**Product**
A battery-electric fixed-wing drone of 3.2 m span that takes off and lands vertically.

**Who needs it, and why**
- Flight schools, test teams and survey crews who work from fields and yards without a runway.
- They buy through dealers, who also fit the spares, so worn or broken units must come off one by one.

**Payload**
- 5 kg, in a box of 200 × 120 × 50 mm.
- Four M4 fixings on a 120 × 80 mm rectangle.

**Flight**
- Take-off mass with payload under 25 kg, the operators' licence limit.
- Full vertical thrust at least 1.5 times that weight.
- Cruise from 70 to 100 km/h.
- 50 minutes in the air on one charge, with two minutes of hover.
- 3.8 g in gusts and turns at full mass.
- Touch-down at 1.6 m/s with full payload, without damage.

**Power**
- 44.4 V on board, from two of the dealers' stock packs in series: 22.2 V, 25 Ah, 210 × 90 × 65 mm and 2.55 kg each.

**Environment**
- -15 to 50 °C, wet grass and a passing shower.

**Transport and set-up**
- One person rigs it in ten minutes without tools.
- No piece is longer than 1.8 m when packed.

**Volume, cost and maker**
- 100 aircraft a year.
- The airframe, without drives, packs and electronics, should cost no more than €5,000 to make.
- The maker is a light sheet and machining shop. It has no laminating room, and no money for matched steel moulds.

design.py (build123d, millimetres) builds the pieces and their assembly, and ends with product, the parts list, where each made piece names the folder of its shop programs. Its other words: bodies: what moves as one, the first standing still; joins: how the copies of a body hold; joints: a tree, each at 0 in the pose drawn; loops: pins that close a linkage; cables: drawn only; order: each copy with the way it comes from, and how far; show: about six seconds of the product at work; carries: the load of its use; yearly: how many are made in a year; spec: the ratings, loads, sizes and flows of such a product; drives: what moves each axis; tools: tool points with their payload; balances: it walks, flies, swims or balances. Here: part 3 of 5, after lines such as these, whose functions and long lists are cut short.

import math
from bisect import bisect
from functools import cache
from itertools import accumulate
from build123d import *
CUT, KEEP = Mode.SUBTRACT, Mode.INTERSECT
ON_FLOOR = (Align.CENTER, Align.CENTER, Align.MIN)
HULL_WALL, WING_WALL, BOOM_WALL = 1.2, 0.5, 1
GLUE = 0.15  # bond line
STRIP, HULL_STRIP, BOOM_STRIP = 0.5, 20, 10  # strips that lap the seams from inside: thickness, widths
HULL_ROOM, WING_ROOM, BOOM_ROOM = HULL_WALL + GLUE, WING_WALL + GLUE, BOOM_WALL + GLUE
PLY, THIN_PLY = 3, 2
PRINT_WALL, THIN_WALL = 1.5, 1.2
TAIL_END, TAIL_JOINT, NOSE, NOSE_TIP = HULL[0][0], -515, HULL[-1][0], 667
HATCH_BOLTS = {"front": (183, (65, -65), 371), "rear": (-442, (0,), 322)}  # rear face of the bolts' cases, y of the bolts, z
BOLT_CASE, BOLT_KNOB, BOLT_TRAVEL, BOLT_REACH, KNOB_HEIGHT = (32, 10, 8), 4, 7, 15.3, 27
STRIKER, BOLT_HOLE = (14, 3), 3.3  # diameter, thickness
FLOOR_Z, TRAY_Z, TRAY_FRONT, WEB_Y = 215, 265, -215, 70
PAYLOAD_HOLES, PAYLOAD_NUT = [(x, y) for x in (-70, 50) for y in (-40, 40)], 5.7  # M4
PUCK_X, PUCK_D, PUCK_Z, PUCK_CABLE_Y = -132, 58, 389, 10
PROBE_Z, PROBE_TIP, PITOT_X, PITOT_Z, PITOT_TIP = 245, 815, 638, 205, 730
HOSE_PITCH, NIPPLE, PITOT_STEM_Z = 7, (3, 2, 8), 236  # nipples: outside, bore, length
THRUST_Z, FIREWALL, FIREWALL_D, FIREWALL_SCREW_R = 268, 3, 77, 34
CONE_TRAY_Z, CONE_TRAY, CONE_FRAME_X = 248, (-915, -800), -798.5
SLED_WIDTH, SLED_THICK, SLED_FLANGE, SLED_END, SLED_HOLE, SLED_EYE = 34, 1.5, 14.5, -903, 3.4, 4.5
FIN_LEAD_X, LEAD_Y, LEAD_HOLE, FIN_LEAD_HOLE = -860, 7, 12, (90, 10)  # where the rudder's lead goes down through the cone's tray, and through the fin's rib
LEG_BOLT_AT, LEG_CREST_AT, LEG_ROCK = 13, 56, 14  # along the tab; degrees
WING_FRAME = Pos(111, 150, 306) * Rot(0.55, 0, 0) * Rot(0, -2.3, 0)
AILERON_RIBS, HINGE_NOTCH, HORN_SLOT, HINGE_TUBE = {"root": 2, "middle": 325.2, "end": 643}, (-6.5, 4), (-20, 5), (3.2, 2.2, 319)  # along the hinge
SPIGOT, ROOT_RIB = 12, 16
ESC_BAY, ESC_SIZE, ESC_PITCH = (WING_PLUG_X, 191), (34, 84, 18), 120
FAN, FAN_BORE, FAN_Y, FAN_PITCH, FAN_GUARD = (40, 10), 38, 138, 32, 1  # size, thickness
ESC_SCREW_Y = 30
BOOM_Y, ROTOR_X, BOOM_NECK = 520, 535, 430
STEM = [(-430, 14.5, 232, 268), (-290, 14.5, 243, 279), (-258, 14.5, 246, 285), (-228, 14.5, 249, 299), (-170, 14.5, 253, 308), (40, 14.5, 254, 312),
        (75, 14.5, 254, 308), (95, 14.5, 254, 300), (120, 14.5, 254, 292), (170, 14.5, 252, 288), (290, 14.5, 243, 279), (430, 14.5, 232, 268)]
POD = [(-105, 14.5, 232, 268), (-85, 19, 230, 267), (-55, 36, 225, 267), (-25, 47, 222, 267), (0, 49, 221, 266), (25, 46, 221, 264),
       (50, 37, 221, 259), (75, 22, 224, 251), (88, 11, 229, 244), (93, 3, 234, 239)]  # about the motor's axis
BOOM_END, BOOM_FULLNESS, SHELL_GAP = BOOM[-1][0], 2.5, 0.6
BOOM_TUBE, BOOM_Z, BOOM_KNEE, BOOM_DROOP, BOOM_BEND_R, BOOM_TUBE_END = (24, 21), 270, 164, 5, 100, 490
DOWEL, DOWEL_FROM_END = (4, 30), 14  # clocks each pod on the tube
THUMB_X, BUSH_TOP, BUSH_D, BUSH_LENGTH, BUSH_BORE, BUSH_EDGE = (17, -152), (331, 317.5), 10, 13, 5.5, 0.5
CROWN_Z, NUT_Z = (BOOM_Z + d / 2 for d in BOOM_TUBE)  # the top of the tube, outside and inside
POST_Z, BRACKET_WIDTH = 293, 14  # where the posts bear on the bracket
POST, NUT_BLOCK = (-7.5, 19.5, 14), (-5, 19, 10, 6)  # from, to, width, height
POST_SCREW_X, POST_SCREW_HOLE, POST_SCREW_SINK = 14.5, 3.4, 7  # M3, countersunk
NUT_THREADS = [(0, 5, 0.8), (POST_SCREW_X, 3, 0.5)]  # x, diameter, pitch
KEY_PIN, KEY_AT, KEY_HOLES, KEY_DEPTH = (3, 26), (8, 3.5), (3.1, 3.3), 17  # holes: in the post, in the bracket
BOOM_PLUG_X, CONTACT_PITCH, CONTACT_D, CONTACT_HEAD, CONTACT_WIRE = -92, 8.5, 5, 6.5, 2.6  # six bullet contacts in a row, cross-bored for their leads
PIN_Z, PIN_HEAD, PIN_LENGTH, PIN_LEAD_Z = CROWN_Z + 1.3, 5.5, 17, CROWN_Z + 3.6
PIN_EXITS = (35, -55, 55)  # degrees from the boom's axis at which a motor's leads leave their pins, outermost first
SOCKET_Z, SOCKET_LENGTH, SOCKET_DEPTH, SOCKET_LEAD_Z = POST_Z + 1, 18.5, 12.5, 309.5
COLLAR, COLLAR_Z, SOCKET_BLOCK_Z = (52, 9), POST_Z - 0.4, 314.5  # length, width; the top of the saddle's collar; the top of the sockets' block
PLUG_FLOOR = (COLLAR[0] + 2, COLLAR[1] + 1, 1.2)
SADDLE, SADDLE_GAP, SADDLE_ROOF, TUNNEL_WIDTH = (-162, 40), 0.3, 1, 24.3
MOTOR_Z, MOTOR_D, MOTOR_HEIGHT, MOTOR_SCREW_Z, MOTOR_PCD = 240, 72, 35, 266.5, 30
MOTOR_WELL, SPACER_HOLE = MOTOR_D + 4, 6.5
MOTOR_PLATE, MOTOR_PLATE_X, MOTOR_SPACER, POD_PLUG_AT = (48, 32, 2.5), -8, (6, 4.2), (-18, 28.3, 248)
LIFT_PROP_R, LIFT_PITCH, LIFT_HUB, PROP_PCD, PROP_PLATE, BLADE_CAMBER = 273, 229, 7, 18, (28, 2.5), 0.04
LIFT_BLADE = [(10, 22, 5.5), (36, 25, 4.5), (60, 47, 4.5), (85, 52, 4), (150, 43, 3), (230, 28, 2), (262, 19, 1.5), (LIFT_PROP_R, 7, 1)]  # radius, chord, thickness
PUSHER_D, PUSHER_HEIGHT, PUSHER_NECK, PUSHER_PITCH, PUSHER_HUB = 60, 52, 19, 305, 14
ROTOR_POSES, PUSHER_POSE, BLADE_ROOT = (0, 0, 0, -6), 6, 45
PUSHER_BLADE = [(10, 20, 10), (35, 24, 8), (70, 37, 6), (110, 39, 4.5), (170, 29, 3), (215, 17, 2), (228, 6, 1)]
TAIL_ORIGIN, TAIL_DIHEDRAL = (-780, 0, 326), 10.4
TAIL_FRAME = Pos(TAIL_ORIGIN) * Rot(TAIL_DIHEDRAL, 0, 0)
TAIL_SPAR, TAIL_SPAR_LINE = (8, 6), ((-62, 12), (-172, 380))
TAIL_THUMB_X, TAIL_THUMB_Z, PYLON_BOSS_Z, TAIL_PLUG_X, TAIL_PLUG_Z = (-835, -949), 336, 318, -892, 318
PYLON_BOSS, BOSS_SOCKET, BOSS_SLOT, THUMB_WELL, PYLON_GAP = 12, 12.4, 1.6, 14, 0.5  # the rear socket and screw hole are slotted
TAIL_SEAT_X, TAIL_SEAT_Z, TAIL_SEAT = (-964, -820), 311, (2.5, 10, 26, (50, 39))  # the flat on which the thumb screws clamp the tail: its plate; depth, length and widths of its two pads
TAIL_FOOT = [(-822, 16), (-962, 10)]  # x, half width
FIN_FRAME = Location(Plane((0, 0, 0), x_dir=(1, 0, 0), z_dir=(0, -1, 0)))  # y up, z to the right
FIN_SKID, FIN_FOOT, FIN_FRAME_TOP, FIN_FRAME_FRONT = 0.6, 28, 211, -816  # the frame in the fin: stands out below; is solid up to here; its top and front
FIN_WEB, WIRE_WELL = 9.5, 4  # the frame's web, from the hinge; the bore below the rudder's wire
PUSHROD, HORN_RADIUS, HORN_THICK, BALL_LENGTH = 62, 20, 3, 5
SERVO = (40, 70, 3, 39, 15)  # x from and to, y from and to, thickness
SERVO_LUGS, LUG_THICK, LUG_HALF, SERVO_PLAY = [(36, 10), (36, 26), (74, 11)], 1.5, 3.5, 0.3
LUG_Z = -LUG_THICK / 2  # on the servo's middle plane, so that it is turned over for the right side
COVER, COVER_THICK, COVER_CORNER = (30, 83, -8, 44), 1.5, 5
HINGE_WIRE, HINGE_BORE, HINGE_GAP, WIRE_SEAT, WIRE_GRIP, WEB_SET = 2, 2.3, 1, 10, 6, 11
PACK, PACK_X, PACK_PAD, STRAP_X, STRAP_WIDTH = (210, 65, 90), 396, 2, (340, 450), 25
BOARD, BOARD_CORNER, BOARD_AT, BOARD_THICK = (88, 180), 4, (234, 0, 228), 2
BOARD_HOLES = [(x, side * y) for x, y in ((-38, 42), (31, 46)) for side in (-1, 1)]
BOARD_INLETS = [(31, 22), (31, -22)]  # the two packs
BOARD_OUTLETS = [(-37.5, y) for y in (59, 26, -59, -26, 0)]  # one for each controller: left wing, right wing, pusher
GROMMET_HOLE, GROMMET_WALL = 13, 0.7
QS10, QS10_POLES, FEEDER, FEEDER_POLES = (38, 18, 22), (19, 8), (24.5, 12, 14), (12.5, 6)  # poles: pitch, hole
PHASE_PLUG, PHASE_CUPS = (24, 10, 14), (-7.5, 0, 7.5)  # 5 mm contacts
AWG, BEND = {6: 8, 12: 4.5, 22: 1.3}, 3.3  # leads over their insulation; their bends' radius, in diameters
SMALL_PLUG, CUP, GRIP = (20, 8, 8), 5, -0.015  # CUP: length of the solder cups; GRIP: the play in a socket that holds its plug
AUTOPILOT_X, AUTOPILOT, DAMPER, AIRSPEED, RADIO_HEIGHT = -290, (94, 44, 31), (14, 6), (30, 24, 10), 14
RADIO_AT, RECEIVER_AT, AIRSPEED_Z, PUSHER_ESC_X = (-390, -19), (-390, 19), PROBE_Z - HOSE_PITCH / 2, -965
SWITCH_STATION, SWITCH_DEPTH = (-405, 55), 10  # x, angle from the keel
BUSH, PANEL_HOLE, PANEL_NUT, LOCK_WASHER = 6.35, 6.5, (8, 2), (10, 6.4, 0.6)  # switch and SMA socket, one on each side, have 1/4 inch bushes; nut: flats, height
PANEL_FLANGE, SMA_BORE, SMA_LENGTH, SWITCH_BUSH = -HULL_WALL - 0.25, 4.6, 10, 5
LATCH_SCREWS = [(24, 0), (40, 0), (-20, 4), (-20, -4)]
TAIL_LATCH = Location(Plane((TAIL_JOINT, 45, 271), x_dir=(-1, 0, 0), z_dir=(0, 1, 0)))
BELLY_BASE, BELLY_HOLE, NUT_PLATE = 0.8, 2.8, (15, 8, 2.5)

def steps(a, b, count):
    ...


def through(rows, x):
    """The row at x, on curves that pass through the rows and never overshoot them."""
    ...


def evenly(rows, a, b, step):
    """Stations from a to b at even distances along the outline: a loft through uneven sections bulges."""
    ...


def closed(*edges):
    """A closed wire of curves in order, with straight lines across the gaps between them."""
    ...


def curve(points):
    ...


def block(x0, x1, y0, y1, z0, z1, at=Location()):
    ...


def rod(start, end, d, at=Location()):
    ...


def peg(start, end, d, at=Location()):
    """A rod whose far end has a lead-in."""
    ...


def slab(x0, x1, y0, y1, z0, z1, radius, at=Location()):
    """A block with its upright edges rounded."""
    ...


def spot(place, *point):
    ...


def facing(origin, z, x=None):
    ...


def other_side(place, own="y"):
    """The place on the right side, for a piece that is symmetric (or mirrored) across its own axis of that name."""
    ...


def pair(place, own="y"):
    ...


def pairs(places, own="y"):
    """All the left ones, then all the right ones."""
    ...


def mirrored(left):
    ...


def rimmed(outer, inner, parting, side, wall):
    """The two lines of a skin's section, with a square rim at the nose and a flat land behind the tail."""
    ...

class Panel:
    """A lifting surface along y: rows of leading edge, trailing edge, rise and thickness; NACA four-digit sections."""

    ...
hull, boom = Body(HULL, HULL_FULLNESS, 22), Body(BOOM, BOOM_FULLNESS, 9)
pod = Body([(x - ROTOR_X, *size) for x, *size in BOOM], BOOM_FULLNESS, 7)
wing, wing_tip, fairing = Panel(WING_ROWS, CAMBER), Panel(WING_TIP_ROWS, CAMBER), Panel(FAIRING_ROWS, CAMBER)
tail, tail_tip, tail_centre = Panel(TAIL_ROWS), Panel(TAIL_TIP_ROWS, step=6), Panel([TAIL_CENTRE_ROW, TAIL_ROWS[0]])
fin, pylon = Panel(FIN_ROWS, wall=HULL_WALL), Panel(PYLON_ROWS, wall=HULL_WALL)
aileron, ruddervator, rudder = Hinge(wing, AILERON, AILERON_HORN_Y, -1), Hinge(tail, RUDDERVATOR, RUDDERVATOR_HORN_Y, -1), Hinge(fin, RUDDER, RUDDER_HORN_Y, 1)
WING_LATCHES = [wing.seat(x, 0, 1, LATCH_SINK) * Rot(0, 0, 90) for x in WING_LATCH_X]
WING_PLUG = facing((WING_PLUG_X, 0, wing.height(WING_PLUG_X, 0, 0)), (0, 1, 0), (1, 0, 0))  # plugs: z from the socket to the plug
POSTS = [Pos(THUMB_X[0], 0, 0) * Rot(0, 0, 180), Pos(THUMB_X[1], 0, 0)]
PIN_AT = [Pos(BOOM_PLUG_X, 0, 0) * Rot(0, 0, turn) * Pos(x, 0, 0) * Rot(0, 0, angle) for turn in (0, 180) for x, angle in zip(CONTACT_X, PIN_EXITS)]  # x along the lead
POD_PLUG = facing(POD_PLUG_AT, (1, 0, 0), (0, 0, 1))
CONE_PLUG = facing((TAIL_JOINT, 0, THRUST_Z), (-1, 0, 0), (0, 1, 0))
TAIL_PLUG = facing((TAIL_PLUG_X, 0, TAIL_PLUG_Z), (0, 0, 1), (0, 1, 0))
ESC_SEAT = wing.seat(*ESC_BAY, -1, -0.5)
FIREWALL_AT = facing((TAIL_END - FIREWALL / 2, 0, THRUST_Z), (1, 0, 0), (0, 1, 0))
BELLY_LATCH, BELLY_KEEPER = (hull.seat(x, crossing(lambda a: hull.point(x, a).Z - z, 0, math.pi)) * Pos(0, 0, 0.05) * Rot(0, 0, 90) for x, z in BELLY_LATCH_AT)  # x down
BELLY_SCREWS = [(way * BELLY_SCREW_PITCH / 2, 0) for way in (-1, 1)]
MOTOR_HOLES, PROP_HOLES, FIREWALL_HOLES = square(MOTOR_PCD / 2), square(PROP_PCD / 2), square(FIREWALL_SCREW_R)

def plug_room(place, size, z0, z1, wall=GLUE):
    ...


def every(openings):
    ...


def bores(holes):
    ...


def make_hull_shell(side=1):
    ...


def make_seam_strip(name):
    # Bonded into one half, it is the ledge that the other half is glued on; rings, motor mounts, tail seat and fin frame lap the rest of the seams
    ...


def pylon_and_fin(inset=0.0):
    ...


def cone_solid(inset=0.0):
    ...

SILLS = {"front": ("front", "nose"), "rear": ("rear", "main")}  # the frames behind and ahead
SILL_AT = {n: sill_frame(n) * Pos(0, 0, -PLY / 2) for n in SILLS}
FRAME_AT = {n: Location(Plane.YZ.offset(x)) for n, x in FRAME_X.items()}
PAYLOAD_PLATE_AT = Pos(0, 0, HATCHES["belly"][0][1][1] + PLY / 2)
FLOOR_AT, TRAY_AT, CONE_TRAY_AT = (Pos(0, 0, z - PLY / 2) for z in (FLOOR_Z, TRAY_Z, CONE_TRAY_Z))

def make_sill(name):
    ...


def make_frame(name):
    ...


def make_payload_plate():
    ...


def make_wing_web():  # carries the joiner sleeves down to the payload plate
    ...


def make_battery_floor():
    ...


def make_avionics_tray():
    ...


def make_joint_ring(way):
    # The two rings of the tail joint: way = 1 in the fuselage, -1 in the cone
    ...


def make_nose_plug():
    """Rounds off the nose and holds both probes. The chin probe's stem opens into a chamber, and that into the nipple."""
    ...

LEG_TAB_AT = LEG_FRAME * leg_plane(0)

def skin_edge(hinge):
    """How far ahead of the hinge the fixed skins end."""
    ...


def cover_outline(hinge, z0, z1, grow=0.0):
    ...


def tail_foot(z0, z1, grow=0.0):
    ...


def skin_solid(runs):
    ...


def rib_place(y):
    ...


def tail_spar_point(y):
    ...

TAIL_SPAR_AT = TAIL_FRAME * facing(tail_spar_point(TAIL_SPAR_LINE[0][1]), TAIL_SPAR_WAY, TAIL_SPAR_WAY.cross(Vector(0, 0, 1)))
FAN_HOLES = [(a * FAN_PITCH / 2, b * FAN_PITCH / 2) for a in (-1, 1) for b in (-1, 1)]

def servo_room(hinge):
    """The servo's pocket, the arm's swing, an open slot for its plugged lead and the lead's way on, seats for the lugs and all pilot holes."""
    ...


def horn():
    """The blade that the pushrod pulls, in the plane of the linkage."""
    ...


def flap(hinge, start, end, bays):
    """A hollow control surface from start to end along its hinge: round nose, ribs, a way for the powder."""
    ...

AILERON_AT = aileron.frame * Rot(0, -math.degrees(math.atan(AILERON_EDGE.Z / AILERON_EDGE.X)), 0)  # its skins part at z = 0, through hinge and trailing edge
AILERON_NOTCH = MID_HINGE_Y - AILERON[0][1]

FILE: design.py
def aileron_line(along, face, inset, last=1.0):
    """Points round the nose, and on along the wing's section."""
    y, radius = aileron.at(along).Y, aileron.half(along) - 0.08 - inset
    nose = [Vector(radius * math.cos(a), along, face * radius * math.sin(a)) for a in map(math.radians, steps(0, 96, 6))]
    chord = [wing.u_at(aileron.at(along, -back).X, y) for back in (3.2, 6.5, 12)]
    aft = [spot(AILERON_AT.inverse(), wing.point(y, face * u, inset)) for u in (*chord[:2], *steps(chord[2], last, 5))]
    return [Vector(p.X, along, p.Z) for p in nose + aft]


def aileron_runs(face):
    return [[rimmed(*(aileron_line(along, face, inset) for inset in (0, WING_WALL)), 0, face, WING_WALL) for along in steps(HINGE_GAP, aileron.length - HINGE_GAP, 6)]]


def aileron_openings(face):
    (x, width), half = HINGE_NOTCH, HORN_THICK / 2 + 0.3
    return {"middle hinge": [slab(x, 20, AILERON_NOTCH - width / 2, AILERON_NOTCH + width / 2, -20, 20, 1.7)],
            **({"horn": [slab(*HORN_SLOT, aileron.horn - half, aileron.horn + half, -20, 20, 1.7)]} if face < 0 else {})}


@cache
def make_aileron_skin(face, side=1):
    if side < 0:
        return mirrored(make_aileron_skin(face, 1))
    with BuildPart() as part:
        add(skin_solid(aileron_runs(face)))
        add(every(aileron_openings(face)), mode=CUT)
    return part.part


def aileron_outline(along):
    upper, lower = ([Vector(p.X, p.Z) for p in aileron_line(along, face, WING_ROOM, 0.975)] for face in (1, -1))
    return Face(closed(curve([*upper[:0:-1], Vector(upper[0].X, 0), *lower[1:]])))


@cache
def make_aileron_rib(name):
    with BuildPart() as part:
        with BuildSketch():
            add(aileron_outline(AILERON_RIBS[name] + THIN_PLY / 2))
            Circle(HINGE_TUBE[0] / 2 + 0.05, mode=CUT)
        extrude(amount=THIN_PLY / 2, both=True)
    return part.part


@cache
def make_aileron_horn():
    """A rib between both skins, and its blade."""
    blade = Plane.XZ.offset(-aileron.horn).location.inverse() * AILERON_AT.inverse() * aileron.linkage * Location(Plane.XZ)
    with BuildPart() as part:
        with BuildSketch():
            add(aileron_outline(aileron.horn + HORN_THICK / 2))
            add(blade * horn())
            Circle(HINGE_TUBE[0] / 2 + 0.05, mode=CUT)
        extrude(amount=HORN_THICK / 2, both=True)
    return part.part


@cache
def make_ruddervator(side=1):
    if side < 0:
        return mirrored(make_ruddervator(1))
    with BuildPart() as part:
        add(flap(ruddervator, -10, ruddervator.length + 10, 5))
        add(block(-400, 0, tail.root + 1.6 * HINGE_GAP, tail.tip - 1.6 * HINGE_GAP, -50, 50), mode=KEEP)
    return part.part


@cache
def make_rudder():
    return flap(rudder, HINGE_GAP, rudder.length - HINGE_GAP, 2)


def wire_ends(hinge):
    """Along the hinge. The outer end lies in a slot of the skin, where pliers draw it out."""
    return {aileron: (0.4 - PLY, hinge.length + 72), ruddervator: (-WIRE_SEAT, hinge.length + 26), rudder: (-30, hinge.length + WIRE_SEAT)}[hinge]


@cache
def make_hinge_wire(hinge):
    start, end = wire_ends(hinge)
    with BuildPart() as part:
        Cylinder(HINGE_WIRE / 2, round(end - start), align=ON_FLOOR)
    return part.part


def wire_place(hinge):
    return hinge.frame * facing((0, wire_ends(hinge)[0], 0), (0, 1, 0), (1, 0, 0))

def tail_middle(inset, first, last):
    """The V between the two panels."""
    left = TAIL_FRAME * tail.ring(tail.root, inset, first, last)
    right = other_side(TAIL_FRAME) * Pos(0, -2 * tail.root, 0) * tail.ring(tail.root, inset, first, last)
    return Solid.make_loft([right, Pos(TAIL_ORIGIN) * tail_centre.ring(0, inset, first, last), left], True)


def both(solid):
    return [solid, solid.mirror(Plane.XZ)]


TAIL_LEAD = [(TAIL_PLUG_X, LEAD_Y - 0.5, 334), spot(TAIL_FRAME, -135, 50, 1)]


@cache
def make_tail_centre():
    # Between the skins: a keel with the foot and the thumb screws' columns, a beam that joins the two spars, and a rib at each root
    spar = lambda d, y0, y1: both(rod(tail_spar_point(y0), tail_spar_point(y1), d, TAIL_FRAME))
    (front, _), (rear, _) = TAIL_FOOT
    columns = [rod((x, 0, 300), (x, 0, 350), d) for x, d in zip(TAIL_THUMB_X, (26, 20))]
    with BuildPart() as flanges:
        add(both(block(-13, 13, -25, 25, -12, 60, TAIL_SPAR_AT)))
        add(tail_middle(tail.room + THIN_WALL, 0.15, 0.8), mode=CUT)
    with BuildPart() as frame:
        add([tail_foot(300, 350), flanges.part, *spar(TAIL_SPAR[0] + 4, 5, 70), *both(block(-1.5, 1.5, -25, 25, -7, 60, TAIL_SPAR_AT))])
        add(both(block(-300, 0, tail.root - 2, tail.root + 1, -20, 20, TAIL_FRAME)) + both(block(-4, 4, -WIRE_SEAT - 3, 0, -20, 20, TAIL_FRAME * ruddervator.frame)))
        add(tail_middle(tail.room, 0, 0.97), mode=KEEP)
    with BuildPart() as pocket:
        add(tail_foot(TAIL_SEAT_Z + 2, 350, -2))
        add([*columns, block(front - 28, front, -30, 30, 300, 350), plug_room(TAIL_PLUG, SMALL_PLUG, -20, 7, 4)], mode=CUT)
    with BuildPart() as part:
        add([frame.part, tail_foot(TAIL_SEAT_Z, TAIL_ORIGIN[2]), rod((TAIL_THUMB_X[1], 0, TAIL_ORIGIN[2]), (TAIL_THUMB_X[1], 0, TAIL_THUMB_Z), THUMB_WELL - 1)])
        add(pocket.part, mode=CUT)
        add(spar(TAIL_SPAR[0] + 2 * GLUE, TAIL_SPAR_LINE[0][1] - 0.5, 90) + both(rod(ruddervator.at(-WIRE_SEAT - 1), ruddervator.at(2), HINGE_BORE, TAIL_FRAME)), mode=CUT)
        add(both(block(-4, 4, tail.root - 4, tail.root + 2, -4, 6, TAIL_FRAME * Pos(-135, 0, 0))) + [block(TAIL_PLUG_X - 8, TAIL_PLUG_X + 4, -30, 30, 329, 350)], mode=CUT)  # for the servos' leads
        add([plug_room(TAIL_PLUG, SMALL_PLUG, -20, 10), plug_room(TAIL_PLUG, SMALL_PLUG, -20, 0, 2.4), rod((TAIL_THUMB_X[0], 0, TAIL_THUMB_Z), (TAIL_THUMB_X[0], 0, 350), THUMB_WELL)], mode=CUT)
        for x, slot in zip(TAIL_THUMB_X, (0, BOSS_SLOT)):  # the sockets clear the seat's bosses, which only locate
            for d, top in ((BOSS_SOCKET, PYLON_BOSS_Z + 0.6), (5.5, TAIL_THUMB_Z)):
                with BuildSketch(Plane.XY.offset(top)):
                    with Locations((x, 0)):
                        SlotOverall(d + slot, d) if slot else Circle(d / 2)
                extrude(amount=TAIL_SEAT_Z - top, mode=CUT)
    return part.part


@cache
def make_tail_seat():
    # Bonded in the pylon, between both shells. Its bosses locate the tail, and have inserts for the thumb screws
    plate, depth, length, widths = TAIL_SEAT
    with BuildPart() as blank:
        add(block(*TAIL_SEAT_X, -50, 50, TAIL_SEAT_Z - plate, TAIL_SEAT_Z))
        add([block(x - length / 2, x + length / 2, -width / 2, width / 2, TAIL_SEAT_Z - depth, TAIL_SEAT_Z) for x, width in zip(TAIL_THUMB_X, widths)])
    with BuildPart() as part:
        add(cone_solid(HULL_ROOM))
        add(blank.part, mode=KEEP)
        add(plug_room(TAIL_PLUG, SMALL_PLUG, -SMALL_PLUG[2], -1, 2))
        for x in TAIL_THUMB_X:
            add(peg((x, 0, TAIL_SEAT_Z - 1), (x, 0, PYLON_BOSS_Z), PYLON_BOSS))
            add(rod((x, 0, 300), (x, 0, 330), 6), mode=CUT)
        add(plug_room(TAIL_PLUG, SMALL_PLUG, -20, 10), mode=CUT)
    return part.part


@cache
def make_fin_frame():
    # Between the shells, drawn with y up: the foot, a strip behind the leading edge, the rudder's web and hinges, and two ribs that carry the servo's bay
    top, (_, _, y0, y1) = SERVO[4] / 2, COVER
    with BuildPart() as room:
        add(fin.solid(FIN_FOOT, FIN_FRAME_TOP + 2, -6, 0.24, 0.92))
        add([rudder.behind(FIN_WEB, -60, 250), cover_outline(rudder, -1, 30, 3), *(block(0, 200, y - 1, y + 1, -30, 30, rudder.linkage) for y in (y0 - 1, y1 + 1))], mode=CUT)
        add([block(x - 5.5, x + 5.5, y - 5, y + 5, -top, 0, rudder.linkage) for x, y in SERVO_LUGS], mode=CUT)
    with BuildPart() as part:
        add(FIN_FRAME.inverse() * pylon_and_fin(HULL_ROOM)[1])
        add(block(TAIL_END - 50, FIN_FRAME_FRONT, 0, FIN_FRAME_TOP, -30, 30), mode=KEEP)
        add(room.part, mode=CUT)
        add([rudder.behind(skin_edge(rudder) + 1, 0, rudder.length), rudder.nose(0, rudder.length, 0.8), rudder.behind(-14, -60, 250)], mode=CUT)
        add(cover_outline(rudder, 0, top))
        add([cover_outline(rudder, top, 30, 0.3), *servo_room(rudder), rod((FIN_LEAD_HOLE[0], y1 - 2, -1), (FIN_LEAD_HOLE[0], y1 + 4, -1), FIN_LEAD_HOLE[1], rudder.linkage)], mode=CUT)
        add([rod(rudder.at(-60), rudder.at(rudder.length + WIRE_SEAT + 1), HINGE_BORE), rod(rudder.at(-60), rudder.at(wire_ends(rudder)[0] + WIRE_GRIP), WIRE_WELL)], mode=CUT)
    return part.part


# ================================================================ booms (drawn about their own plane)
def boom_axis(x):
    return Vector(x, 0, BOOM_Z - max(abs(x) - BOOM_KNEE, 0) * math.tan(math.radians(BOOM_DROOP)))


def wing_seat(gap):
    """The wing's underside, as the boom sees it from the side."""
    y = BOOM_Y - WING_FRAME.position.Y - STEM[0][1]
    points = [spot(WING_FRAME, wing.point(y, u, -gap)) for u in steps(-1, 0, 24)]
    under = curve([Vector(p.X, -50, p.Z) for p in points])
    start, end = under @ 0, under @ 1
    roof = Wire.make_polygon([end, end + Vector(0, 0, 40), start + Vector(-20, 0, 50), start + Vector(-20, 0, 2), start], close=False)
    return Solid.extrude(Face(Wire([under, *roof.edges()])), (0, 100, 0))


ENDS = [Rot(0, 0, turn) * Pos(ROTOR_X, 0, 0) for turn in (0, 180)]  # the two motors' axes
BOOM_HOLES = [((way * ROTOR_X + x, y, MOTOR_SCREW_Z + 1), (0, 0, -1), SPACER_HOLE, 7) for way in (-1, 1) for x, y in MOTOR_HOLES if y > 0]


def motor_wells(d=MOTOR_WELL):
    return [rod((0, 0, 200), (0, 0, MOTOR_Z), d, end) for end in ENDS]


@cache
def boom_skin():
    """The left half as it is formed, with both pods."""
    with BuildPart() as part:
        add(boom.half_shell(BOOM_WALL - BOOM_END, BOOM_END - BOOM_WALL, BOOM_WALL))
        add([boom.half(way * (BOOM_END - BOOM_WALL), way * BOOM_END) for way in (-1, 1)])
    return part.part


@cache
def make_boom_shell(side=1):
    if side < 0:
        return mirrored(make_boom_shell(1))
    with BuildPart() as part:
        add(boom_skin())
        add([wing_seat(SHELL_GAP), *motor_wells(), *bores(BOOM_HOLES)], mode=CUT)
    return part.part


DOWEL_HOLE = DOWEL[0] + 0.05
POST_HOLES = [(0, BUSH_BORE), (POST_SCREW_X, POST_SCREW_HOLE)]  # x, diameter
TUBE_HOLES = [(spot(post, x, 0, 0).X, d) for post in POSTS for x, d in POST_HOLES]
BOOM_WAY = (boom_axis(BOOM_TUBE_END) - boom_axis(BOOM_KNEE)).normalized()
DOWEL_AT = facing(boom_axis(BOOM_TUBE_END) - BOOM_WAY * DOWEL_FROM_END, BOOM_WAY.cross(Vector(0, 1, 0)), BOOM_WAY)  # on the tube's axis: x outward, z up
TO_POD = Pos(-ROTOR_X, 0, 0)


@cache
def make_boom_tube():
    # The motors' leads lie on top of it, so that only the posts' screws pierce it between the pods, on the side that thrust compresses
    knee, end = boom_axis(BOOM_KNEE), boom_axis(BOOM_TUBE_END)
    flip = lambda p: Vector(-p.X, 0, p.Z)
    with BuildPart() as part:
        with BuildLine() as path:
            FilletPolyline(flip(end), flip(knee), knee, end, radius=BOOM_BEND_R)
        with BuildSketch(Plane(flip(end), z_dir=flip(knee) - flip(end))):
            Circle(BOOM_TUBE[0] / 2)
            Circle(BOOM_TUBE[1] / 2, mode=CUT)
        sweep(path=path.line)
        add([rod((x, 0, BOOM_Z), (x, 0, POST_Z), d) for x, d in TUBE_HOLES], mode=CUT)
        add([rod((0, 0, -20), (0, 0, 20), DOWEL_HOLE, Rot(0, 0, turn) * DOWEL_AT) for turn in (0, 180)], mode=CUT)
    return part.part


def tube_room(d):
    return rod((-200, 0, BOOM_Z), (200, 0, BOOM_Z), d)


@cache
def make_boom_post():
    # Cradles the tube and bears on the wing's bracket. The thumb screw passes inside it and the motor's leads outside, so none can be pinched.
    # Of its two holes for the key pin, the outboard one is used
    start, end, width = POST
    with BuildPart() as part:
        add(block(start, end, -width / 2, width / 2, POST_Z - width, POST_Z))
        add(tube_room(BOOM_TUBE[0]), mode=CUT)
        with Locations((0, 0, POST_Z)):
            Hole(BUSH_BORE / 2)
            with Locations((POST_SCREW_X, 0)):
                CounterSinkHole(POST_SCREW_HOLE / 2, POST_SCREW_SINK / 2, counter_sink_angle=90)
            with Locations([(KEY_AT[0], side * KEY_AT[1]) for side in (-1, 1)]):
                Hole(KEY_HOLES[0] / 2)
    return part.part


@cache
def make_nut_block():
    # Lies against the tube's bore under a post. Its M3 screw keeps the wall clamped between the two; its M5 thread takes the thumb screw
    start, end, width, height = NUT_BLOCK
    with BuildPart() as part:
        add(block(start, end, -width / 2, width / 2, NUT_Z - height, NUT_Z))
        add(tube_room(BOOM_TUBE[1]), mode=KEEP)
        add([rod((x, 0, BOOM_Z), (x, 0, CROWN_Z), d) for x, d, _ in NUT_THREADS], mode=CUT)
    return part.part


@cache
def make_plug_floor():
    # Shuts the pins' cells from below: it insulates their heads from the tube, and passes the push to its crown when the boom is plugged in
    with BuildPart() as part:
        Box(*PLUG_FLOOR, align=(Align.CENTER, Align.CENTER, Align.MAX))
    return part.part


@cache
def make_boom_saddle():
    # A tunnel over the motors' leads, shut round both posts. Its collar has a cell for each pin, open below and toward its lead;
    # the head lies potted in silicone between the cell's shoulder and the plug's floor
    lead = AWG[12] + 0.2
    with BuildPart() as tunnel:
        add(block(-200, 100, -TUNNEL_WIDTH / 2, TUNNEL_WIDTH / 2, BOOM_Z + 8, 320))
        add(wing_seat(SADDLE_GAP + SADDLE_ROOF), mode=CUT)
    with BuildPart() as collar:
        with BuildSketch(Plane.XY.offset(PIN_Z)):
            with Locations((BOOM_PLUG_X, 0)):
                RectangleRounded(*COLLAR, 3)
        extrude(amount=COLLAR_Z - PIN_Z)
        chamfer(collar.edges().group_by(Axis.Z)[-1], 0.5)
        for pin, angle in zip(PIN_AT, 2 * PIN_EXITS):
            with BuildSketch(Plane(pin * Pos(0, 0, PIN_Z))):
                SlotArc(Edge.make_tangent_arc((CONTACT_HEAD / 2, 0), (1, 0), (10, -math.copysign(1.6, angle))), lead)
            extrude(amount=lead, mode=CUT)
    with BuildPart() as part:
        add(boom.solid(*SADDLE, BOOM_ROOM))
        add([wing_seat(SADDLE_GAP), block(-200, 100, -20, 20, 240, BOOM_Z + 4), tube_room(BOOM_TUBE[0] + 2 * GLUE), tunnel.part], mode=CUT)
        add(collar.part)
        for pin in PIN_AT:
            add([rod((0, 0, PIN_Z), (0, 0, PIN_Z + PIN_HEAD + 0.2), CONTACT_HEAD + 0.3, pin), rod((0, 0, PIN_Z), (0, 0, POST_Z), CONTACT_D + 0.4, pin)], mode=CUT)
        add([block(POST[0] - 0.2, POST[1] + 0.2, -POST[2] / 2 - 0.2, POST[2] / 2 + 0.2, CROWN_Z, POST_Z, post) for post in POSTS], mode=CUT)
    return part.part


@cache
def make_motor_mount():
    # Inside the pod, drawn about the motor's axis with the nose toward +x. A box beam runs from the tube's socket to the motor's four columns;
    # a collar at the neck, a strip under the crest and a keel carry the shells
    neck, floor = POD[0][0], MOTOR_Z + MOTOR_PLATE[2] + GLUE
    column, half, dowel = MOTOR_HOLES[0][0], MOTOR_PLATE[1] / 2, TO_POD * DOWEL_AT
    on_axis = lambda x: boom_axis(x) - Vector(ROTOR_X, 0, 0)
    with BuildPart() as strips:
        add([block(neck, -42, -BOOM_STRIP / 2, BOOM_STRIP / 2, 200, 280), block(-55, half, -half, half, 255, 280)])
        add(pod.solid(neck - 1, 2 * half + 1, BOOM_ROOM + THIN_WALL), mode=CUT)
    with BuildPart() as frame:
        add([strips.part, block(neck, -42, -BOOM_STRIP / 2, BOOM_STRIP / 2, 200, MOTOR_Z)])
        add([block(neck - SPIGOT, neck + 2, -20, 20, 200, 280), rod(on_axis(BOOM_NECK - 5), on_axis(BOOM_TUBE_END + 4), BOOM_TUBE[0] + 4)])
        add([rod((x, y, floor), (x, y, 280), 10) for x, y in MOTOR_HOLES])
        add([block(-55, column, y - 0.8, y + 0.8, floor, 280) for y in (-column, column)] + [block(-42, half, -half, half, floor, floor + 2.5)])
        add([rod((0, 0, -40), (0, 0, 17), 8, dowel), plug_room(POD_PLUG, PHASE_PLUG, -PHASE_PLUG[2], -2, 1.4), block(-31, -21, column, POD_PLUG_AT[1], floor, floor + 2.5)])
    with BuildPart() as part:
        add(pod.solid(neck - SPIGOT, 2 * half, BOOM_ROOM))
        add(frame.part, mode=KEEP)
        add([rod((0, 0, 200), (0, 0, MOTOR_Z - 6), MOTOR_WELL + 2), rod(on_axis(BOOM_NECK - 20), on_axis(BOOM_TUBE_END + 0.2), BOOM_TUBE[0] + 2 * GLUE)], mode=CUT)
        add([block(-70, -10, -7.2, 7.2, 0, 17.3, dowel), rod((0, 0, -40), (0, 0, DOWEL[1] / 2), DOWEL[0] + 0.1, dowel)], mode=CUT)  # the leads come in over the tube
        add([plug_room(POD_PLUG, PHASE_PLUG, -PHASE_PLUG[2] - CUP - 2, 1), *(rod((x, y, 230), (x, y, 280), MOTOR_SPACER[0] + 0.2) for x, y in MOTOR_HOLES)], mode=CUT)
    return part.part


@cache
def make_motor_plate():
    # The motor's screws clamp this plate and four spacers, metal on metal; the nylon only carries the thrust, over the whole plate
    length, width, thick = MOTOR_PLATE
    with BuildPart() as part:
        with BuildSketch():
            with Locations((MOTOR_PLATE_X, 0)):
                RectangleRounded(length, width, 5)
            Circle(6, mode=CUT)
            with Locations(MOTOR_HOLES):
                Circle(2.15, mode=CUT)
        extrude(amount=thick / 2, both=True)
    return part.part


@cache
def make_prop_plate():
    with BuildPart() as part:
        with BuildSketch():
            Circle(PROP_PLATE[0] / 2)
            Circle(2.5, mode=CUT)
            with Locations(PROP_HOLES):
                Circle(1.7, mode=CUT)
        extrude(amount=PROP_PLATE[1] / 2, both=True)
    return part.part


@cache
def make_power_board():
    with BuildPart() as part:
        with BuildSketch():
            RectangleRounded(*BOARD, BOARD_CORNER)
            with Locations(BOARD_HOLES):
                Circle(1.6, mode=CUT)
            for spots, (pitch, hole) in ((BOARD_INLETS, QS10_POLES), (BOARD_OUTLETS, FEEDER_POLES)):
                with Locations(spots), GridLocations(0, pitch, 1, 2):
                    Circle(hole / 2, mode=CUT)
        extrude(amount=BOARD_THICK)
    return part.part


# ================================================================ bought parts
@cache
def make_screw(d, length, head, height, button=False):
    with BuildPart() as part:
        with BuildSketch(Plane.XZ):
            crown = [(head / 2, 0.15 * height), (0.42 * head, 0.58 * height), (0.24 * head, height)] if button else [(head / 2, height)]
            Polygon((0, -length), (d / 2, -length), (d / 2, 0), (head / 2, 0), *crown, (0, height), align=None)
        revolve(axis=Axis.Z)
        with BuildSketch(Plane.XY.offset(height)):
            RegularPolygon(0.33 * d if button else 0.44 * d, 6)
        extrude(amount=-0.55 * height, mode=CUT)
    return part.part


@cache
def make_thumb_screw(length):
    with BuildPart() as part:
        Cylinder(5, 2.5, align=ON_FLOOR)
        with Locations((0, 0, 2.5)):
            Cylinder(6.5, 8, align=ON_FLOOR)
        chamfer(part.edges().filter_by(GeomType.CIRCLE).sort_by(Axis.Z)[-1], 1)
        with Locations((0, 0, 6.3)):
            Cylinder(2, 14, rotation=(90, 0, 0), mode=CUT)
        Cylinder(2.5, length, align=(Align.CENTER, Align.CENTER, Align.MAX))
    return part.part


@cache
def make_nut(d, flats, height, collar=0):
    with BuildPart() as part:
        with BuildSketch():
            RegularPolygon(flats / 2, 6, major_radius=False)
        extrude(amount=height)
        if collar:
            Cylinder(0.45 * flats, height + collar, align=ON_FLOOR)
        Hole(d / 2)
    return part.part


@cache
def make_tube(outside, bore, length, start=0, edge=0):
    """Tubes, rods, washers and inserts: along z, from start."""
    with BuildPart() as part:
        with BuildSketch(Plane.XY.offset(start)):
            Circle(outside / 2)
            if bore:
                Circle(bore / 2, mode=CUT)
        extrude(amount=length)
        if edge:
            chamfer(part.edges().filter_by(GeomType.CIRCLE).group_by(SortBy.RADIUS)[-1], edge)
    return part.part


@cache
def make_countersunk_screw(d, length, head):
    """The top of its head is z = 0."""
    with BuildPart() as part:
        with BuildSketch(Plane.XZ):
            Polygon((0, -length), (d / 2, -length), (d / 2, (d - head) / 2), (head / 2, 0), (0, 0), align=None)
        revolve(axis=Axis.Z)
        with BuildSketch():
            RegularPolygon(0.38 * d, 6)
        extrude(amount=-0.4 * d, mode=CUT)
    return part.part


@cache
def make_grommet(length):
    with BuildPart() as part:
        Cylinder(GROMMET_HOLE / 2 + 1, GROMMET_WALL, align=ON_FLOOR)
        Cylinder(GROMMET_HOLE / 2 - 0.05, length, align=(Align.CENTER, Align.CENTER, Align.MAX))
        Hole(GROMMET_HOLE / 2 - GROMMET_WALL)
    return part.part


@cache
def make_payload_nut():
    with BuildPart() as part:
        Cylinder(7.5, 1.2, align=ON_FLOOR)
        Cylinder(PAYLOAD_NUT / 2 - 0.1, PLY, align=(Align.CENTER, Align.CENTER, Align.MAX))
        Hole(2)
    return part.part


@cache
def make_case(length, width, height, radius=2):
    with BuildPart() as part:
        Box(length, width, height, align=ON_FLOOR)
        fillet(part.edges().filter_by(Axis.Z), radius)
        chamfer(part.edges().group_by(Axis.Z)[-1], min(1, radius / 2))
    return part.part


MOTOR_BASE, MOTOR_BEARING, MOTOR_CAP, MOTOR_TEETH, MOTOR_POLES, MOTOR_NOTCH, PUSHER_SHAFT = 8, (19, 8, 6), 7, 24, 28, 12, 33
PUSHER_SEAT = PUSHER_HEIGHT + PUSHER_NECK


def motor_teeth(d):
    with BuildSketch() as sketch:
        with PolarLocations(d / 2 - 12, MOTOR_TEETH):
            Rectangle(12, 2.2)
    return sketch.sketch


@cache
def make_stator(d, height):
    """Base, bearing tube and laminations; the mounting face is z = 0. Leads and air pass between the base's four arms."""
    stack = Plane.XY.offset(-MOTOR_BASE - 3)
    with BuildPart() as part:
        with BuildSketch():
            Circle(23)
            with PolarLocations(23, 4):
                RectangleRounded(20, MOTOR_NOTCH, 3, mode=CUT)
        extrude(amount=-MOTOR_BASE)
        add(rod((0, 0, 0), (0, 0, 6 - height), 23))
        with BuildSketch(stack):
            Circle(d / 2 - 16.5)
            add(motor_teeth(d))
            with PolarLocations(d / 2 - 5.9, MOTOR_TEETH):
                Rectangle(1.4, d / 14)
        extrude(amount=MOTOR_BASE + MOTOR_CAP + 6 - height)
        add([rod((0, 0, 1), (0, 0, -height), 15), rod((0, 0, 1), (0, 0, -9), MOTOR_BEARING[0]), rod((0, 0, 12 - height), (0, 0, -height), MOTOR_BEARING[0])], mode=CUT)
        add([rod((x, y, 1), (x, y, -MOTOR_BASE - 1), 4) for x, y in MOTOR_HOLES], mode=CUT)
    return part.part


@cache
def make_winding(d, height):
    with BuildPart() as part:
        with BuildSketch(Plane.XY.offset(-MOTOR_BASE - 1)):
            Circle(d / 2 - 7)
            Circle(d / 2 - 16.4, mode=CUT)
            with PolarLocations(d / 2 - 9, MOTOR_TEETH, 180 / MOTOR_TEETH):
                Rectangle(10, 0.8, mode=CUT)
        extrude(amount=MOTOR_BASE + MOTOR_CAP + 2 - height)
        with BuildSketch(Plane.XY.offset(-MOTOR_BASE - 3)):
            add(motor_teeth(d))
        extrude(amount=MOTOR_BASE + MOTOR_CAP + 6 - height, mode=CUT)
    return part.part


@cache
def make_bell(d, height):
    """The steel ring with its magnets."""
    with BuildPart() as part:
        with BuildSketch(Plane.XY.offset(-MOTOR_BASE + 2)):
            Circle(d / 2)
            Circle(d / 2 - 2, mode=CUT)
            with PolarLocations(d / 2 - 3.1, MOTOR_POLES):
                Rectangle(2.8, d / 14)
        extrude(amount=MOTOR_BASE - 2 + MOTOR_CAP - height)
    return part.part


@cache
def make_rotor_cap(d, height):
    """The spoked cap with the shaft and the propeller's seat."""
    with BuildPart() as part:
        with BuildSketch(Plane.XZ):
            Polygon((0, -1.2), (5.5, -1.2), (5.5, -2.95), (3.98, -2.95), (3.98, 5.95 - height), (5.5, 5.95 - height), (5.5, 5.5 - height), (d / 2 - 3, 5.5 - height),
                    (d / 2 - 3, MOTOR_CAP - height), (d / 2, MOTOR_CAP - height), (d / 2, 4.5 - height), (d / 2 - 4, 2.5 - height),
                    (15, 1.5 - height), (14, -height), (0, -height), align=None)
        revolve(axis=Axis.Z)
        with BuildSketch(Plane.XY.offset(-height)):
            with PolarLocations(d / 4 + 5, 8, 22.5):
                SlotOverall(d / 6 + 1, d / 2 - 21, rotation=90) if d < MOTOR_D else Circle(d / 10)
        extrude(amount=MOTOR_CAP - 0.5, mode=CUT)
        if d == MOTOR_D:
            add(rod((0, 0, -height), (0, 0, -height - 5), 6))
            add([rod((x, y, -height - 1), (x, y, 5.6 - height), 3) for x, y in PROP_HOLES], mode=CUT)
        else:
            add([rod((0, 0, -height), (0, 0, -PUSHER_SEAT), 22), rod((0, 0, -height), (0, 0, -PUSHER_SEAT - PUSHER_SHAFT), 8)])
    return part.part


@cache
def make_propeller(lift, turn=1):
    """Thrust along +z when it turns anticlockwise (turn = 1) or clockwise about z; the hub's face is z = 0."""
    if turn < 0:
        return mirrored(make_propeller(lift))
    rows, pitch, hub = (LIFT_BLADE, LIFT_PITCH, LIFT_HUB) if lift else (PUSHER_BLADE, PUSHER_PITCH, PUSHER_HUB)
    sections = []
    for r in evenly(rows, rows[0][0], rows[-1][0], 9):
        chord, thick = through(rows, r)
        twist = math.atan(pitch / (2 * math.pi * r) / (1 + (BLADE_ROOT / r) ** 3))  # true pitch outboard, flat at the hub
        drop = math.hypot(hub / 2, 0.55 * chord * math.sin(twist))
        plane = Plane((r, 0, -drop), x_dir=(0, math.cos(twist), math.sin(twist)), z_dir=(1, 0, 0))
        blade = Panel([(y, chord / 2, -chord / 2, 0, thick) for y in (0, 1)], BLADE_CAMBER, 0.2)
        sections.append(closed(curve([plane.from_local_coords((p.X, p.Z)) for p in (blade.point(0, u) for u in steps(-1, 1, 12))])))
    with BuildPart() as part:
        add(rod((0, 0, 0), (0, 0, -hub), 32))
        with PolarLocations(0, 2):
            add(Solid.make_loft(sections))
        add([rod((0, 0, 1), (0, 0, -hub - 1), 6.05 if lift else 8.05), rod((0, 0, -hub), (0, 0, -hub - 3), 30)], mode=CUT)
        if lift:
            add([rod((x, y, 1), (x, y, -hub - 1), 3.2) for x, y in PROP_HOLES], mode=CUT)
    return part.part


@cache
def make_esc():
    """Its mounting face is z = 0."""
    width, length, height = ESC_SIZE
    with BuildPart() as part:
        add(slab(-width / 2, width / 2, -length / 2, length / 2, -height, 0, 3))
        with Locations((0, 0, -height)), GridLocations(5, 0, 6, 1):
            Box(2.5, length - 16, 6, mode=CUT)
        add([rod((0, y, 1), (0, y, -8), 3) for y in (-ESC_SCREW_Y, ESC_SCREW_Y)], mode=CUT)
    return part.part


@cache
def make_fan():
    # It blows toward its struts, at z = 0, and has a guard on its intake; rotor and frame are drawn as one
    size, thick = FAN
    with BuildPart() as part:
        with BuildSketch():
            RectangleRounded(size, size, 3)
            Circle(FAN_BORE / 2, mode=CUT)
        extrude(amount=thick + FAN_GUARD)
        Cylinder(10, thick - 1, align=ON_FLOOR)
        with PolarLocations(FAN_BORE / 2 - 5.3, 7), Locations(Pos(0, 0, thick / 2) * Rot(35, 0, 0)):
            Box(8.8, 9, 0.6)
        for z, rings in ((0, [14.5]), (thick, [6, 12.5])):
            with BuildSketch(Plane.XY.offset(z)):
                for radius in rings[::-1]:
                    Circle(radius + 0.5)
                    Circle(radius - 0.5, mode=CUT)
                for angle in (45, -45):
                    Rectangle(size, 1.2, rotation=angle)
            extrude(amount=FAN_GUARD)
        with Locations(FAN_HOLES):
            Hole(1.7)
    return part.part


@cache
def make_servo_case():
    x0, x1, y0, y1, thick = SERVO
    with BuildPart() as part:
        add(block(x0, x1, y0, y1, -thick / 2, thick / 2))
        chamfer(part.edges().filter_by(Axis.Y), 1)
        with BuildSketch(Plane.XY.offset(LUG_Z)):
            with Locations(SERVO_LUGS):
                Rectangle(8.2, 2 * LUG_HALF)
                Circle(1.25, mode=CUT)
        extrude(amount=LUG_THICK)
        add(rod((PUSHROD, y0 - 1, 0), (PUSHROD, y0 + 8, 0), 6.06), mode=CUT)
    return part.part


@cache
def make_servo_output():
    """The splined shaft with its aluminium arm."""
    with BuildPart() as part:
        with BuildSketch(Plane.XZ):
            Circle(5)
            Polygon((-5, 0), (5, 0), (3.5, HORN_RADIUS), (-3.5, HORN_RADIUS), align=None)
            with Locations((0, HORN_RADIUS)):
                Circle(3.5)
                Circle(1.1, mode=CUT)
        extrude(amount=HORN_THICK / 2, both=True)
        add([rod((0, 0, 0), (0, SERVO[2] + 7.9, 0), 6), rod((0, 0, 0), (0, SERVO[2] - 0.1, 0), 8)])
    return part.part


@cache
def make_pushrod():
    with BuildPart() as part:
        for x, way in ((0, 1), (PUSHROD, -1)):
            add([rod((x, -1.5, 0), (x, 1.5, 0), 7), rod((x, 0, 0), (x + 15 * way, 0, 0), 2.9)])
        add(rod((0, 0, 0), (PUSHROD, 0, 0), 2))
        add([rod((x, -3, 0), (x, 3, 0), 4.06) for x in (0, PUSHROD)], mode=CUT)
    return part.part


@cache
def make_link_ball():
    with BuildPart() as part:
        Cylinder(2, BALL_LENGTH, align=ON_FLOOR)
        with Locations((0, 0, 0), (0, 0, BALL_LENGTH - 0.9)):
            Cylinder(2.5, 0.9, align=ON_FLOOR)
        Hole(1.05)
    return part.part


LATCH_BASE = 1.2


@cache
def make_latch():
    """Base, lever and wire loop of a toggle latch; the seam is x = 0."""
    with BuildPart() as part:
        add([block(8, 46, -7, 7, 0, LATCH_BASE), slab(9, 48, -8, 8, 7, 8, 2.5)])
        add([block(10, 20, y, y + 1, 0, 7.5) for y in (-7, 6)] + [block(12, 44, y, y + 1, 3, 7.5) for y in (-8, 7)])
        add([rod((32, -10, 4.5), (32, 10, 4.5), 2.2), rod((-11, -10, 4.5), (-11, 10, 4.5), 2)])
        add([block(-12, 33, y - 0.9, y + 0.9, 3.6, 5.4) for y in (-10, 10)])
        for x, y in LATCH_SCREWS[:2]:
            add([rod((x, y, -1), (x, y, 2), 3.1), rod((x, y, 6), (x, y, 9), 7.5)], mode=CUT)
    return part.part


@cache
def make_latch_keeper():
    with BuildPart() as part:
        add([slab(-25, -6, -8, 8, 0, LATCH_BASE, 2), block(-10, -8.5, -6, 6, 0, 7), block(-13, -8.5, -6, 6, 5.6, 7)])
        add([rod((x, y, -1), (x, y, 2), 3.1) for x, y in LATCH_SCREWS[2:]], mode=CUT)
    return part.part


BELLY_HOOK = (7, 0, 2.6)  # where the keeper holds the loop


@cache
def make_belly_latch():
    """Base, lever and wire loop of a slim draw latch; x runs away from the seam."""
    x, _, z = spot(BELLY_LATCH.inverse() * BELLY_KEEPER, *BELLY_HOOK)
    hook = Vector(x, 0, z)
    with BuildPart() as part:
        add([slab(-11, 8, -4, 4, 0, BELLY_BASE, 1.5), slab(-11, 11, -4, 4, 4.4, 5.2, 2)])
        add([block(-11, -6.5, y, y + 0.8, 0, 4.6) for y in (-4, 3.2)] + [block(-7, 8, y, y + 0.8, 2, 4.6) for y in (-4, 3.2)])
        add([rod((0, -5.8, 3.4), (0, 5.8, 3.4), 1.6), rod(hook - Vector(0, 5.8, 0), hook + Vector(0, 5.8, 0), 1.6)])
        add([rod((0, y, 3.4), hook + Vector(0, y, 0), 1.4) for y in (-5, 5)])
        add([rod((x, y, z0), (x, y, z1), d) for x, y in BELLY_SCREWS for z0, z1, d in ((-1, 1, 2.7), (4, 6, 5))], mode=CUT)
    return part.part


@cache
def make_belly_keeper():
    x, _, z = BELLY_HOOK
    with BuildPart() as part:
        add([slab(-6.5, x + 2, -4, 4, 0, BELLY_BASE, 1.5), block(x + 0.82, x + 1.8, -3.5, 3.5, 0, z + 1.7), block(x - 0.8, x + 1.8, -3.5, 3.5, z + 0.85, z + 1.7)])
        add([rod((x, y, -1), (x, y, 1), 2.7) for x, y in BELLY_SCREWS], mode=CUT)
    return part.part


@cache
def make_bolt_case():
    with BuildPart() as part:
        Box(*BOLT_CASE, align=(Align.MIN, Align.CENTER, Align.CENTER))
        add([rod((-1, 0, 0), (28, 0, 0), 3.1), block(BOLT_KNOB - 1.25, BOLT_KNOB + BOLT_TRAVEL + 1.25, -1.3, 1.3, 0, 5)], mode=CUT)
    return part.part

@cache
def make_bolt():
    with BuildPart() as part:
        add(rod((-BOLT_REACH, 0, 0), (BOLT_KNOB + 5, 0, 0), 3))
        add(block(-5, 0, -2, 2, -5, 5, Pos(-BOLT_REACH, 0, 1) * Rot(0, -45, 0)), mode=CUT)  # lead-in
        add(rod((BOLT_KNOB, 0, 0), (BOLT_KNOB, 0, KNOB_HEIGHT), 2.5))
    return part.part


@cache
def make_connector(size, plug, cups=(), nose=None, play=0.1):
    """A keyed socket lies below z = 0 and its plug above, with a nose that enters the socket, and solder cups behind."""
    length, width, height = size
    grow, back = (0, 1) if plug else (play, -1)
    with BuildPart() as part:
        add(plug_room(Location(), size, *((0, height) if plug else (-height, 0)), 0))
        with BuildSketch():
            a, b = (nose or length - 3) / 2 + grow, width / 2 - 1.5 + grow
            Polygon((-a, -b), (a, -b), (a - 1.5, b), (1.5 - a, b), align=None)
        extrude(amount=-0.6 * height - grow, mode=Mode.ADD if plug else CUT)
        for x in cups:
            add(rod((x, 0, back * height), (x, 0, back * (height + CUP)), 0.44 * width))
    return part.part


@cache
def make_bullet_pin():
    """It stands on its head, which the lead enters from +x."""
    with BuildPart() as part:
        Cylinder(CONTACT_HEAD / 2, PIN_HEAD, align=ON_FLOOR)
        add(peg((0, 0, PIN_HEAD), (0, 0, PIN_HEAD + PIN_LENGTH), CONTACT_D))
        add(rod((-2, 0, PIN_LEAD_Z - PIN_Z), (CONTACT_HEAD, 0, PIN_LEAD_Z - PIN_Z), CONTACT_WIRE), mode=CUT)
    return part.part


@cache
def make_bullet_socket():
    """Its mouth is z = 0; the lead enters from -y."""
    with BuildPart() as part:
        Cylinder(CONTACT_HEAD / 2, SOCKET_LENGTH, align=ON_FLOOR)
        add(rod((0, 0, 0), (0, 0, SOCKET_DEPTH), CONTACT_D + 2 * GRIP), mode=CUT)
        chamfer(part.faces().sort_by(Axis.Z)[0].inner_wires()[0].edges(), 0.4)
        add(rod((0, 2, SOCKET_LEAD_Z - SOCKET_Z), (0, -CONTACT_HEAD, SOCKET_LEAD_Z - SOCKET_Z), CONTACT_WIRE), mode=CUT)
    return part.part


@cache
def make_board_socket(size, poles):
    pitch, hole = poles
    with BuildPart() as part:
        add(make_connector(size, False, play=GRIP))
        with Locations((0, 0, -size[2])), GridLocations(pitch, 0, 2, 1):
            Cylinder(hole / 2 - 0.15, BOARD_THICK + 1.5, align=(Align.CENTER, Align.CENTER, Align.MAX))
    return part.part


@cache
def make_strap():
    with BuildPart() as part:
        with BuildSketch(Plane.YZ):
            Rectangle(2 * PACK[1] + 3, PACK[2] + PACK_PAD + PLY + 3)
            Rectangle(2 * PACK[1], PACK[2] + PACK_PAD + PLY, mode=CUT)
        extrude(amount=STRAP_WIDTH / 2, both=True)
    return part.part


@cache
def make_pack_pad():
    with BuildPart() as part:
        with BuildSketch():
            RectangleRounded(PACK[0] - 10, 2 * PACK[1] - 6, 8)
        extrude(amount=PACK_PAD / 2, both=True)
    return part.part


@cache
def make_autopilot():
    length, width, height = AUTOPILOT
    with BuildPart() as part:
        add([slab(-length / 2, length / 2, -width / 2, width / 2, 0, 16, 5), slab(-19, 19, -19, 19, 16, height, 4)])
        with Locations((-33, 0, 16), (33, 0, 16)), GridLocations(9, 13, 2, 3):  # sockets
            Box(6, 10, 8, mode=CUT)
    return part.part


@cache
def make_puck():
    with BuildPart() as part:
        with BuildSketch(Plane.XZ):
            with BuildLine():
                Polyline((0, 14), (0, 0), (PUCK_D / 2 - 7, 0), (PUCK_D / 2, 7), (PUCK_D / 2, 9.5), (PUCK_D / 2 - 4, 12))
                ThreePointArc((PUCK_D / 2 - 4, 12), (PUCK_D / 4, 13.35), (0, 14))
            make_face()
        revolve(axis=Axis.Z)
    return part.part


@cache
def make_nose_probe():
    with BuildPart() as part:
        with BuildSketch():
            length, shank = PROBE_TIP - NOSE_TIP, PITOT_X - 8 - NOSE_TIP
            outside, bore, end = NIPPLE[0] / 2, NIPPLE[1] / 2, shank - NIPPLE[2]
            Polygon((end, bore), (length - 30, bore), (length - 30, 0), (length, 0), (length, 1), (length - 3, 2.8), (0, 5), (0, 4), (shank, 4),
                    (shank, outside), (end, outside), align=None)
        revolve(axis=Axis.X)
        add(rod((length - 35, -5, 0), (length - 35, 5, 0), 1), mode=CUT)  # static ports
    return part.part


@cache
def make_chin_probe():
    length, stem = PITOT_TIP - PITOT_X, PITOT_STEM_Z - PITOT_Z
    with BuildPart() as part:
        add([rod((0, 0, 0), (0, 0, stem), 5), rod((0, 0, 7), (0, 0, 14), 9), rod((-4, -6, 1), (-4, 6, 1), 12)])
        add([rod((0, 0, 1), (36, 0, -1), 8), rod((30, 0, -0.7), (length - 16, 0, -3.5), 6)])
        add(facing((length - 17, 0, -3.4), (1, 0, -0.2)) * Solid.make_cone(3.4, 1.2, 17))
        with BuildSketch(Plane.XZ):  # vane
            Polygon((-7, -2), (-7, 6), (-28, 9), (-22, 0), align=None)
        extrude(amount=0.8, both=True)
        # its bore, from the tip to the top of the stem
        add([rod((length + 1, 0, -7), (length - 18, 0, -3.2), 1.5), rod((length - 16, 0, -3.5), (0, 0, 0.9), 2), rod((0, 0, -0.5), (0, 0, stem + 1), 2.5)], mode=CUT)
    return part.part


@cache
def make_airspeed_sensor():
    outside, bore, length = NIPPLE
    with BuildPart() as part:
        add(make_case(*AIRSPEED))
        for y in (-HOSE_PITCH / 2, HOSE_PITCH / 2):
            add(rod((0, y, 0), (0, y, -PLY - length), outside))
            add(rod((0, y, 2), (0, y, -PLY - length), bore), mode=CUT)
    return part.part


@cache
def make_switch():
    """Its shoulder bears on the skin from inside."""
    with BuildPart() as part:
        add([rod((0, 0, -SWITCH_DEPTH), (0, 0, PANEL_FLANGE), 9), rod((0, 0, PANEL_FLANGE), (0, 0, SWITCH_BUSH), BUSH), peg((0, 0, SWITCH_BUSH), (0, 0, SWITCH_BUSH + 2.5), 4)])
    return part.part


@cache
def make_antenna_socket():
    """SMA bulkhead socket, 1/4-36; its hexagon bears on the skin from inside."""
    with BuildPart() as part:
        with BuildSketch(Plane.XY.offset(PANEL_FLANGE)):
            RegularPolygon(PANEL_NUT[0] / 2, 6, major_radius=False)
        extrude(amount=-3)
        add([rod((0, 0, -SWITCH_DEPTH), (0, 0, PANEL_FLANGE), 5), rod((0, 0, PANEL_FLANGE), (0, 0, SMA_LENGTH), BUSH)])
        add(rod((0, 0, SMA_LENGTH - 2), (0, 0, SMA_LENGTH), SMA_BORE), mode=CUT)
    return part.part


# ================================================================ places (left copies come before right ones)
def kit(local, own="y"):
    """A place in each of the five linkages: ailerons, ruddervators, rudder."""
    return [*pair(WING_FRAME * aileron.linkage * local, own), *pair(TAIL_FRAME * ruddervator.linkage * local, own), FIN_FRAME * rudder.linkage * local]


def along_span(at, y=0):
    return facing((at[0], y, at[1]), (0, 1, 0), (1, 0, 0))


WING_L, WING_R = pair(WING_FRAME)
TAIL_L, TAIL_R = pair(TAIL_FRAME)
BOOMS = pair(Pos(0, BOOM_Y, 0))
PODS = pairs([Pos(ROTOR_X, BOOM_Y, 0), Pos(-ROTOR_X, BOOM_Y, 0) * Rot(0, 0, 180)])  # front left, rear left, front right, rear right
MOTORS = [p * Pos(0, 0, MOTOR_Z) for p in PODS]
BELLS = [m * Rot(0, 0, a) for m, a in zip(MOTORS, ROTOR_POSES)]
PROPS = [b * Pos(0, 0, -MOTOR_HEIGHT) for b in BELLS]
PUSHER = FIREWALL_AT * Pos(0, 0, -FIREWALL / 2)
PUSHER_ROTOR = PUSHER * Rot(0, 0, PUSHER_POSE)
PUSHER_PROP = PUSHER_ROTOR * Pos(0, 0, -PUSHER_SEAT)
LATCHES = pairs([*(WING_FRAME * p for p in WING_LATCHES), TAIL_LATCH])
BELLY_SEATS = [p for side in zip(pair(BELLY_LATCH), pair(BELLY_KEEPER)) for p in side]  # latch and keeper, left and right
BOLTS = [Pos(x, y, z) for x, ys, z in HATCH_BOLTS.values() for y in ys]
STRIKERS = [FRAME_AT[SILLS[name][0]] * Pos(y, z, (PLY + STRIKER[1]) / 2) for name, (_, ys, z) in HATCH_BOLTS.items() for y in ys]
PLUGS = [*pair(WING_FRAME * WING_PLUG), CONE_PLUG]
PHASE_PLUGS = [p * POD_PLUG for p in PODS]
BOOM_POSTS = [p * post for p in BOOMS for post in POSTS]
SOCKET_BLOCKS = pair(Pos(BOOM_PLUG_X, BOOM_Y, 0), "x")
ESC_PLATES = pair(WING_FRAME * ESC_SEAT, "x")
ESCS = pairs([WING_FRAME * ESC_SEAT * Pos(0, k * ESC_PITCH / 2) for k in (1, -1)])
PUSHER_ESC = facing((PUSHER_ESC_X, 0, CONE_TRAY_Z + SLED_THICK), (0, 0, -1), (0, 1, 0))
INLETS, OUTLETS = ([Pos(BOARD_AT) * Pos(x, y, BOARD_THICK + size[2]) * Rot(0, 0, 90) for x, y in spots] for size, spots in ((QS10, BOARD_INLETS), (FEEDER, BOARD_OUTLETS)))
PACKS = [Pos(PACK_X, k * PACK[1] / 2, FLOOR_Z + PACK_PAD) for k in (1, -1)]
LEG_BOLTS = pair(LEG_TAB_AT * Pos(0, LEG_BOLT_AT, 0))
TAIL_SPAR_LENGTH, SPACER_LENGTH = round(math.dist(*TAIL_SPAR_LINE)), MOTOR_SCREW_Z - MOTOR_Z - MOTOR_PLATE[2]
LINK_EYES = [p for x in (PUSHROD, 0) for p in kit(facing((x, -HORN_THICK / 2, HORN_RADIUS), (0, -1, 0), (1, 0, 0)))]  # five servo arms, then five horns
FLIP = Rot(180, 0, 0)
AILERON_L, AILERON_R = pair(WING_FRAME * AILERON_AT)
ribs_at = lambda frame, *ys: pairs([frame * rib_place(y) for y in ys], "z")

if __name__ == "__main__":
    assembly = Compound(children=[
        Location() * make_hull_shell(1),  # Fuselage shell left-1
        Location() * make_hull_shell(-1),  # Fuselage shell right-1
        Location() * make_seam_strip("Front keel strip"),  # Front keel strip-1
        Location() * make_seam_strip("Rear keel strip"),  # Rear keel strip-1
        Location() * make_seam_strip("Crest strip"),  # Crest strip-1
        FRAME_AT["nose"] * make_frame("nose"),  # Nose frame-1
        FRAME_AT["stop"] * make_frame("stop"),  # Battery frame-1
        FRAME_AT["gear"] * make_frame("gear"),  # Gear frame-1
        FRAME_AT["front"] * make_frame("front"),  # Front frame-1
        FRAME_AT["main"] * make_frame("main"),  # Main frame-1
        FRAME_AT["rear"] * make_frame("rear"),  # Rear frame-1
        SILL_AT["front"] * make_sill("front"),  # Front sill-1
        SILL_AT["rear"] * make_sill("rear"),  # Rear sill-1
        PAYLOAD_PLATE_AT * make_payload_plate(),  # Payload plate-1
        *[PAYLOAD_PLATE_AT * Pos(x, y, PLY / 2) * make_payload_nut() for x, y in PAYLOAD_HOLES],  # Payload nut
        *[p * make_wing_web() for p in pair(Location(Plane.XZ.offset(-WEB_Y)), "z")],  # Wing web
        FLOOR_AT * make_battery_floor(),  # Battery floor-1
        TRAY_AT * make_avionics_tray(),  # Avionics tray-1
        Location() * make_joint_ring(1),  # Fuselage ring-1
        Location() * make_nose_plug(),  # Nose plug-1
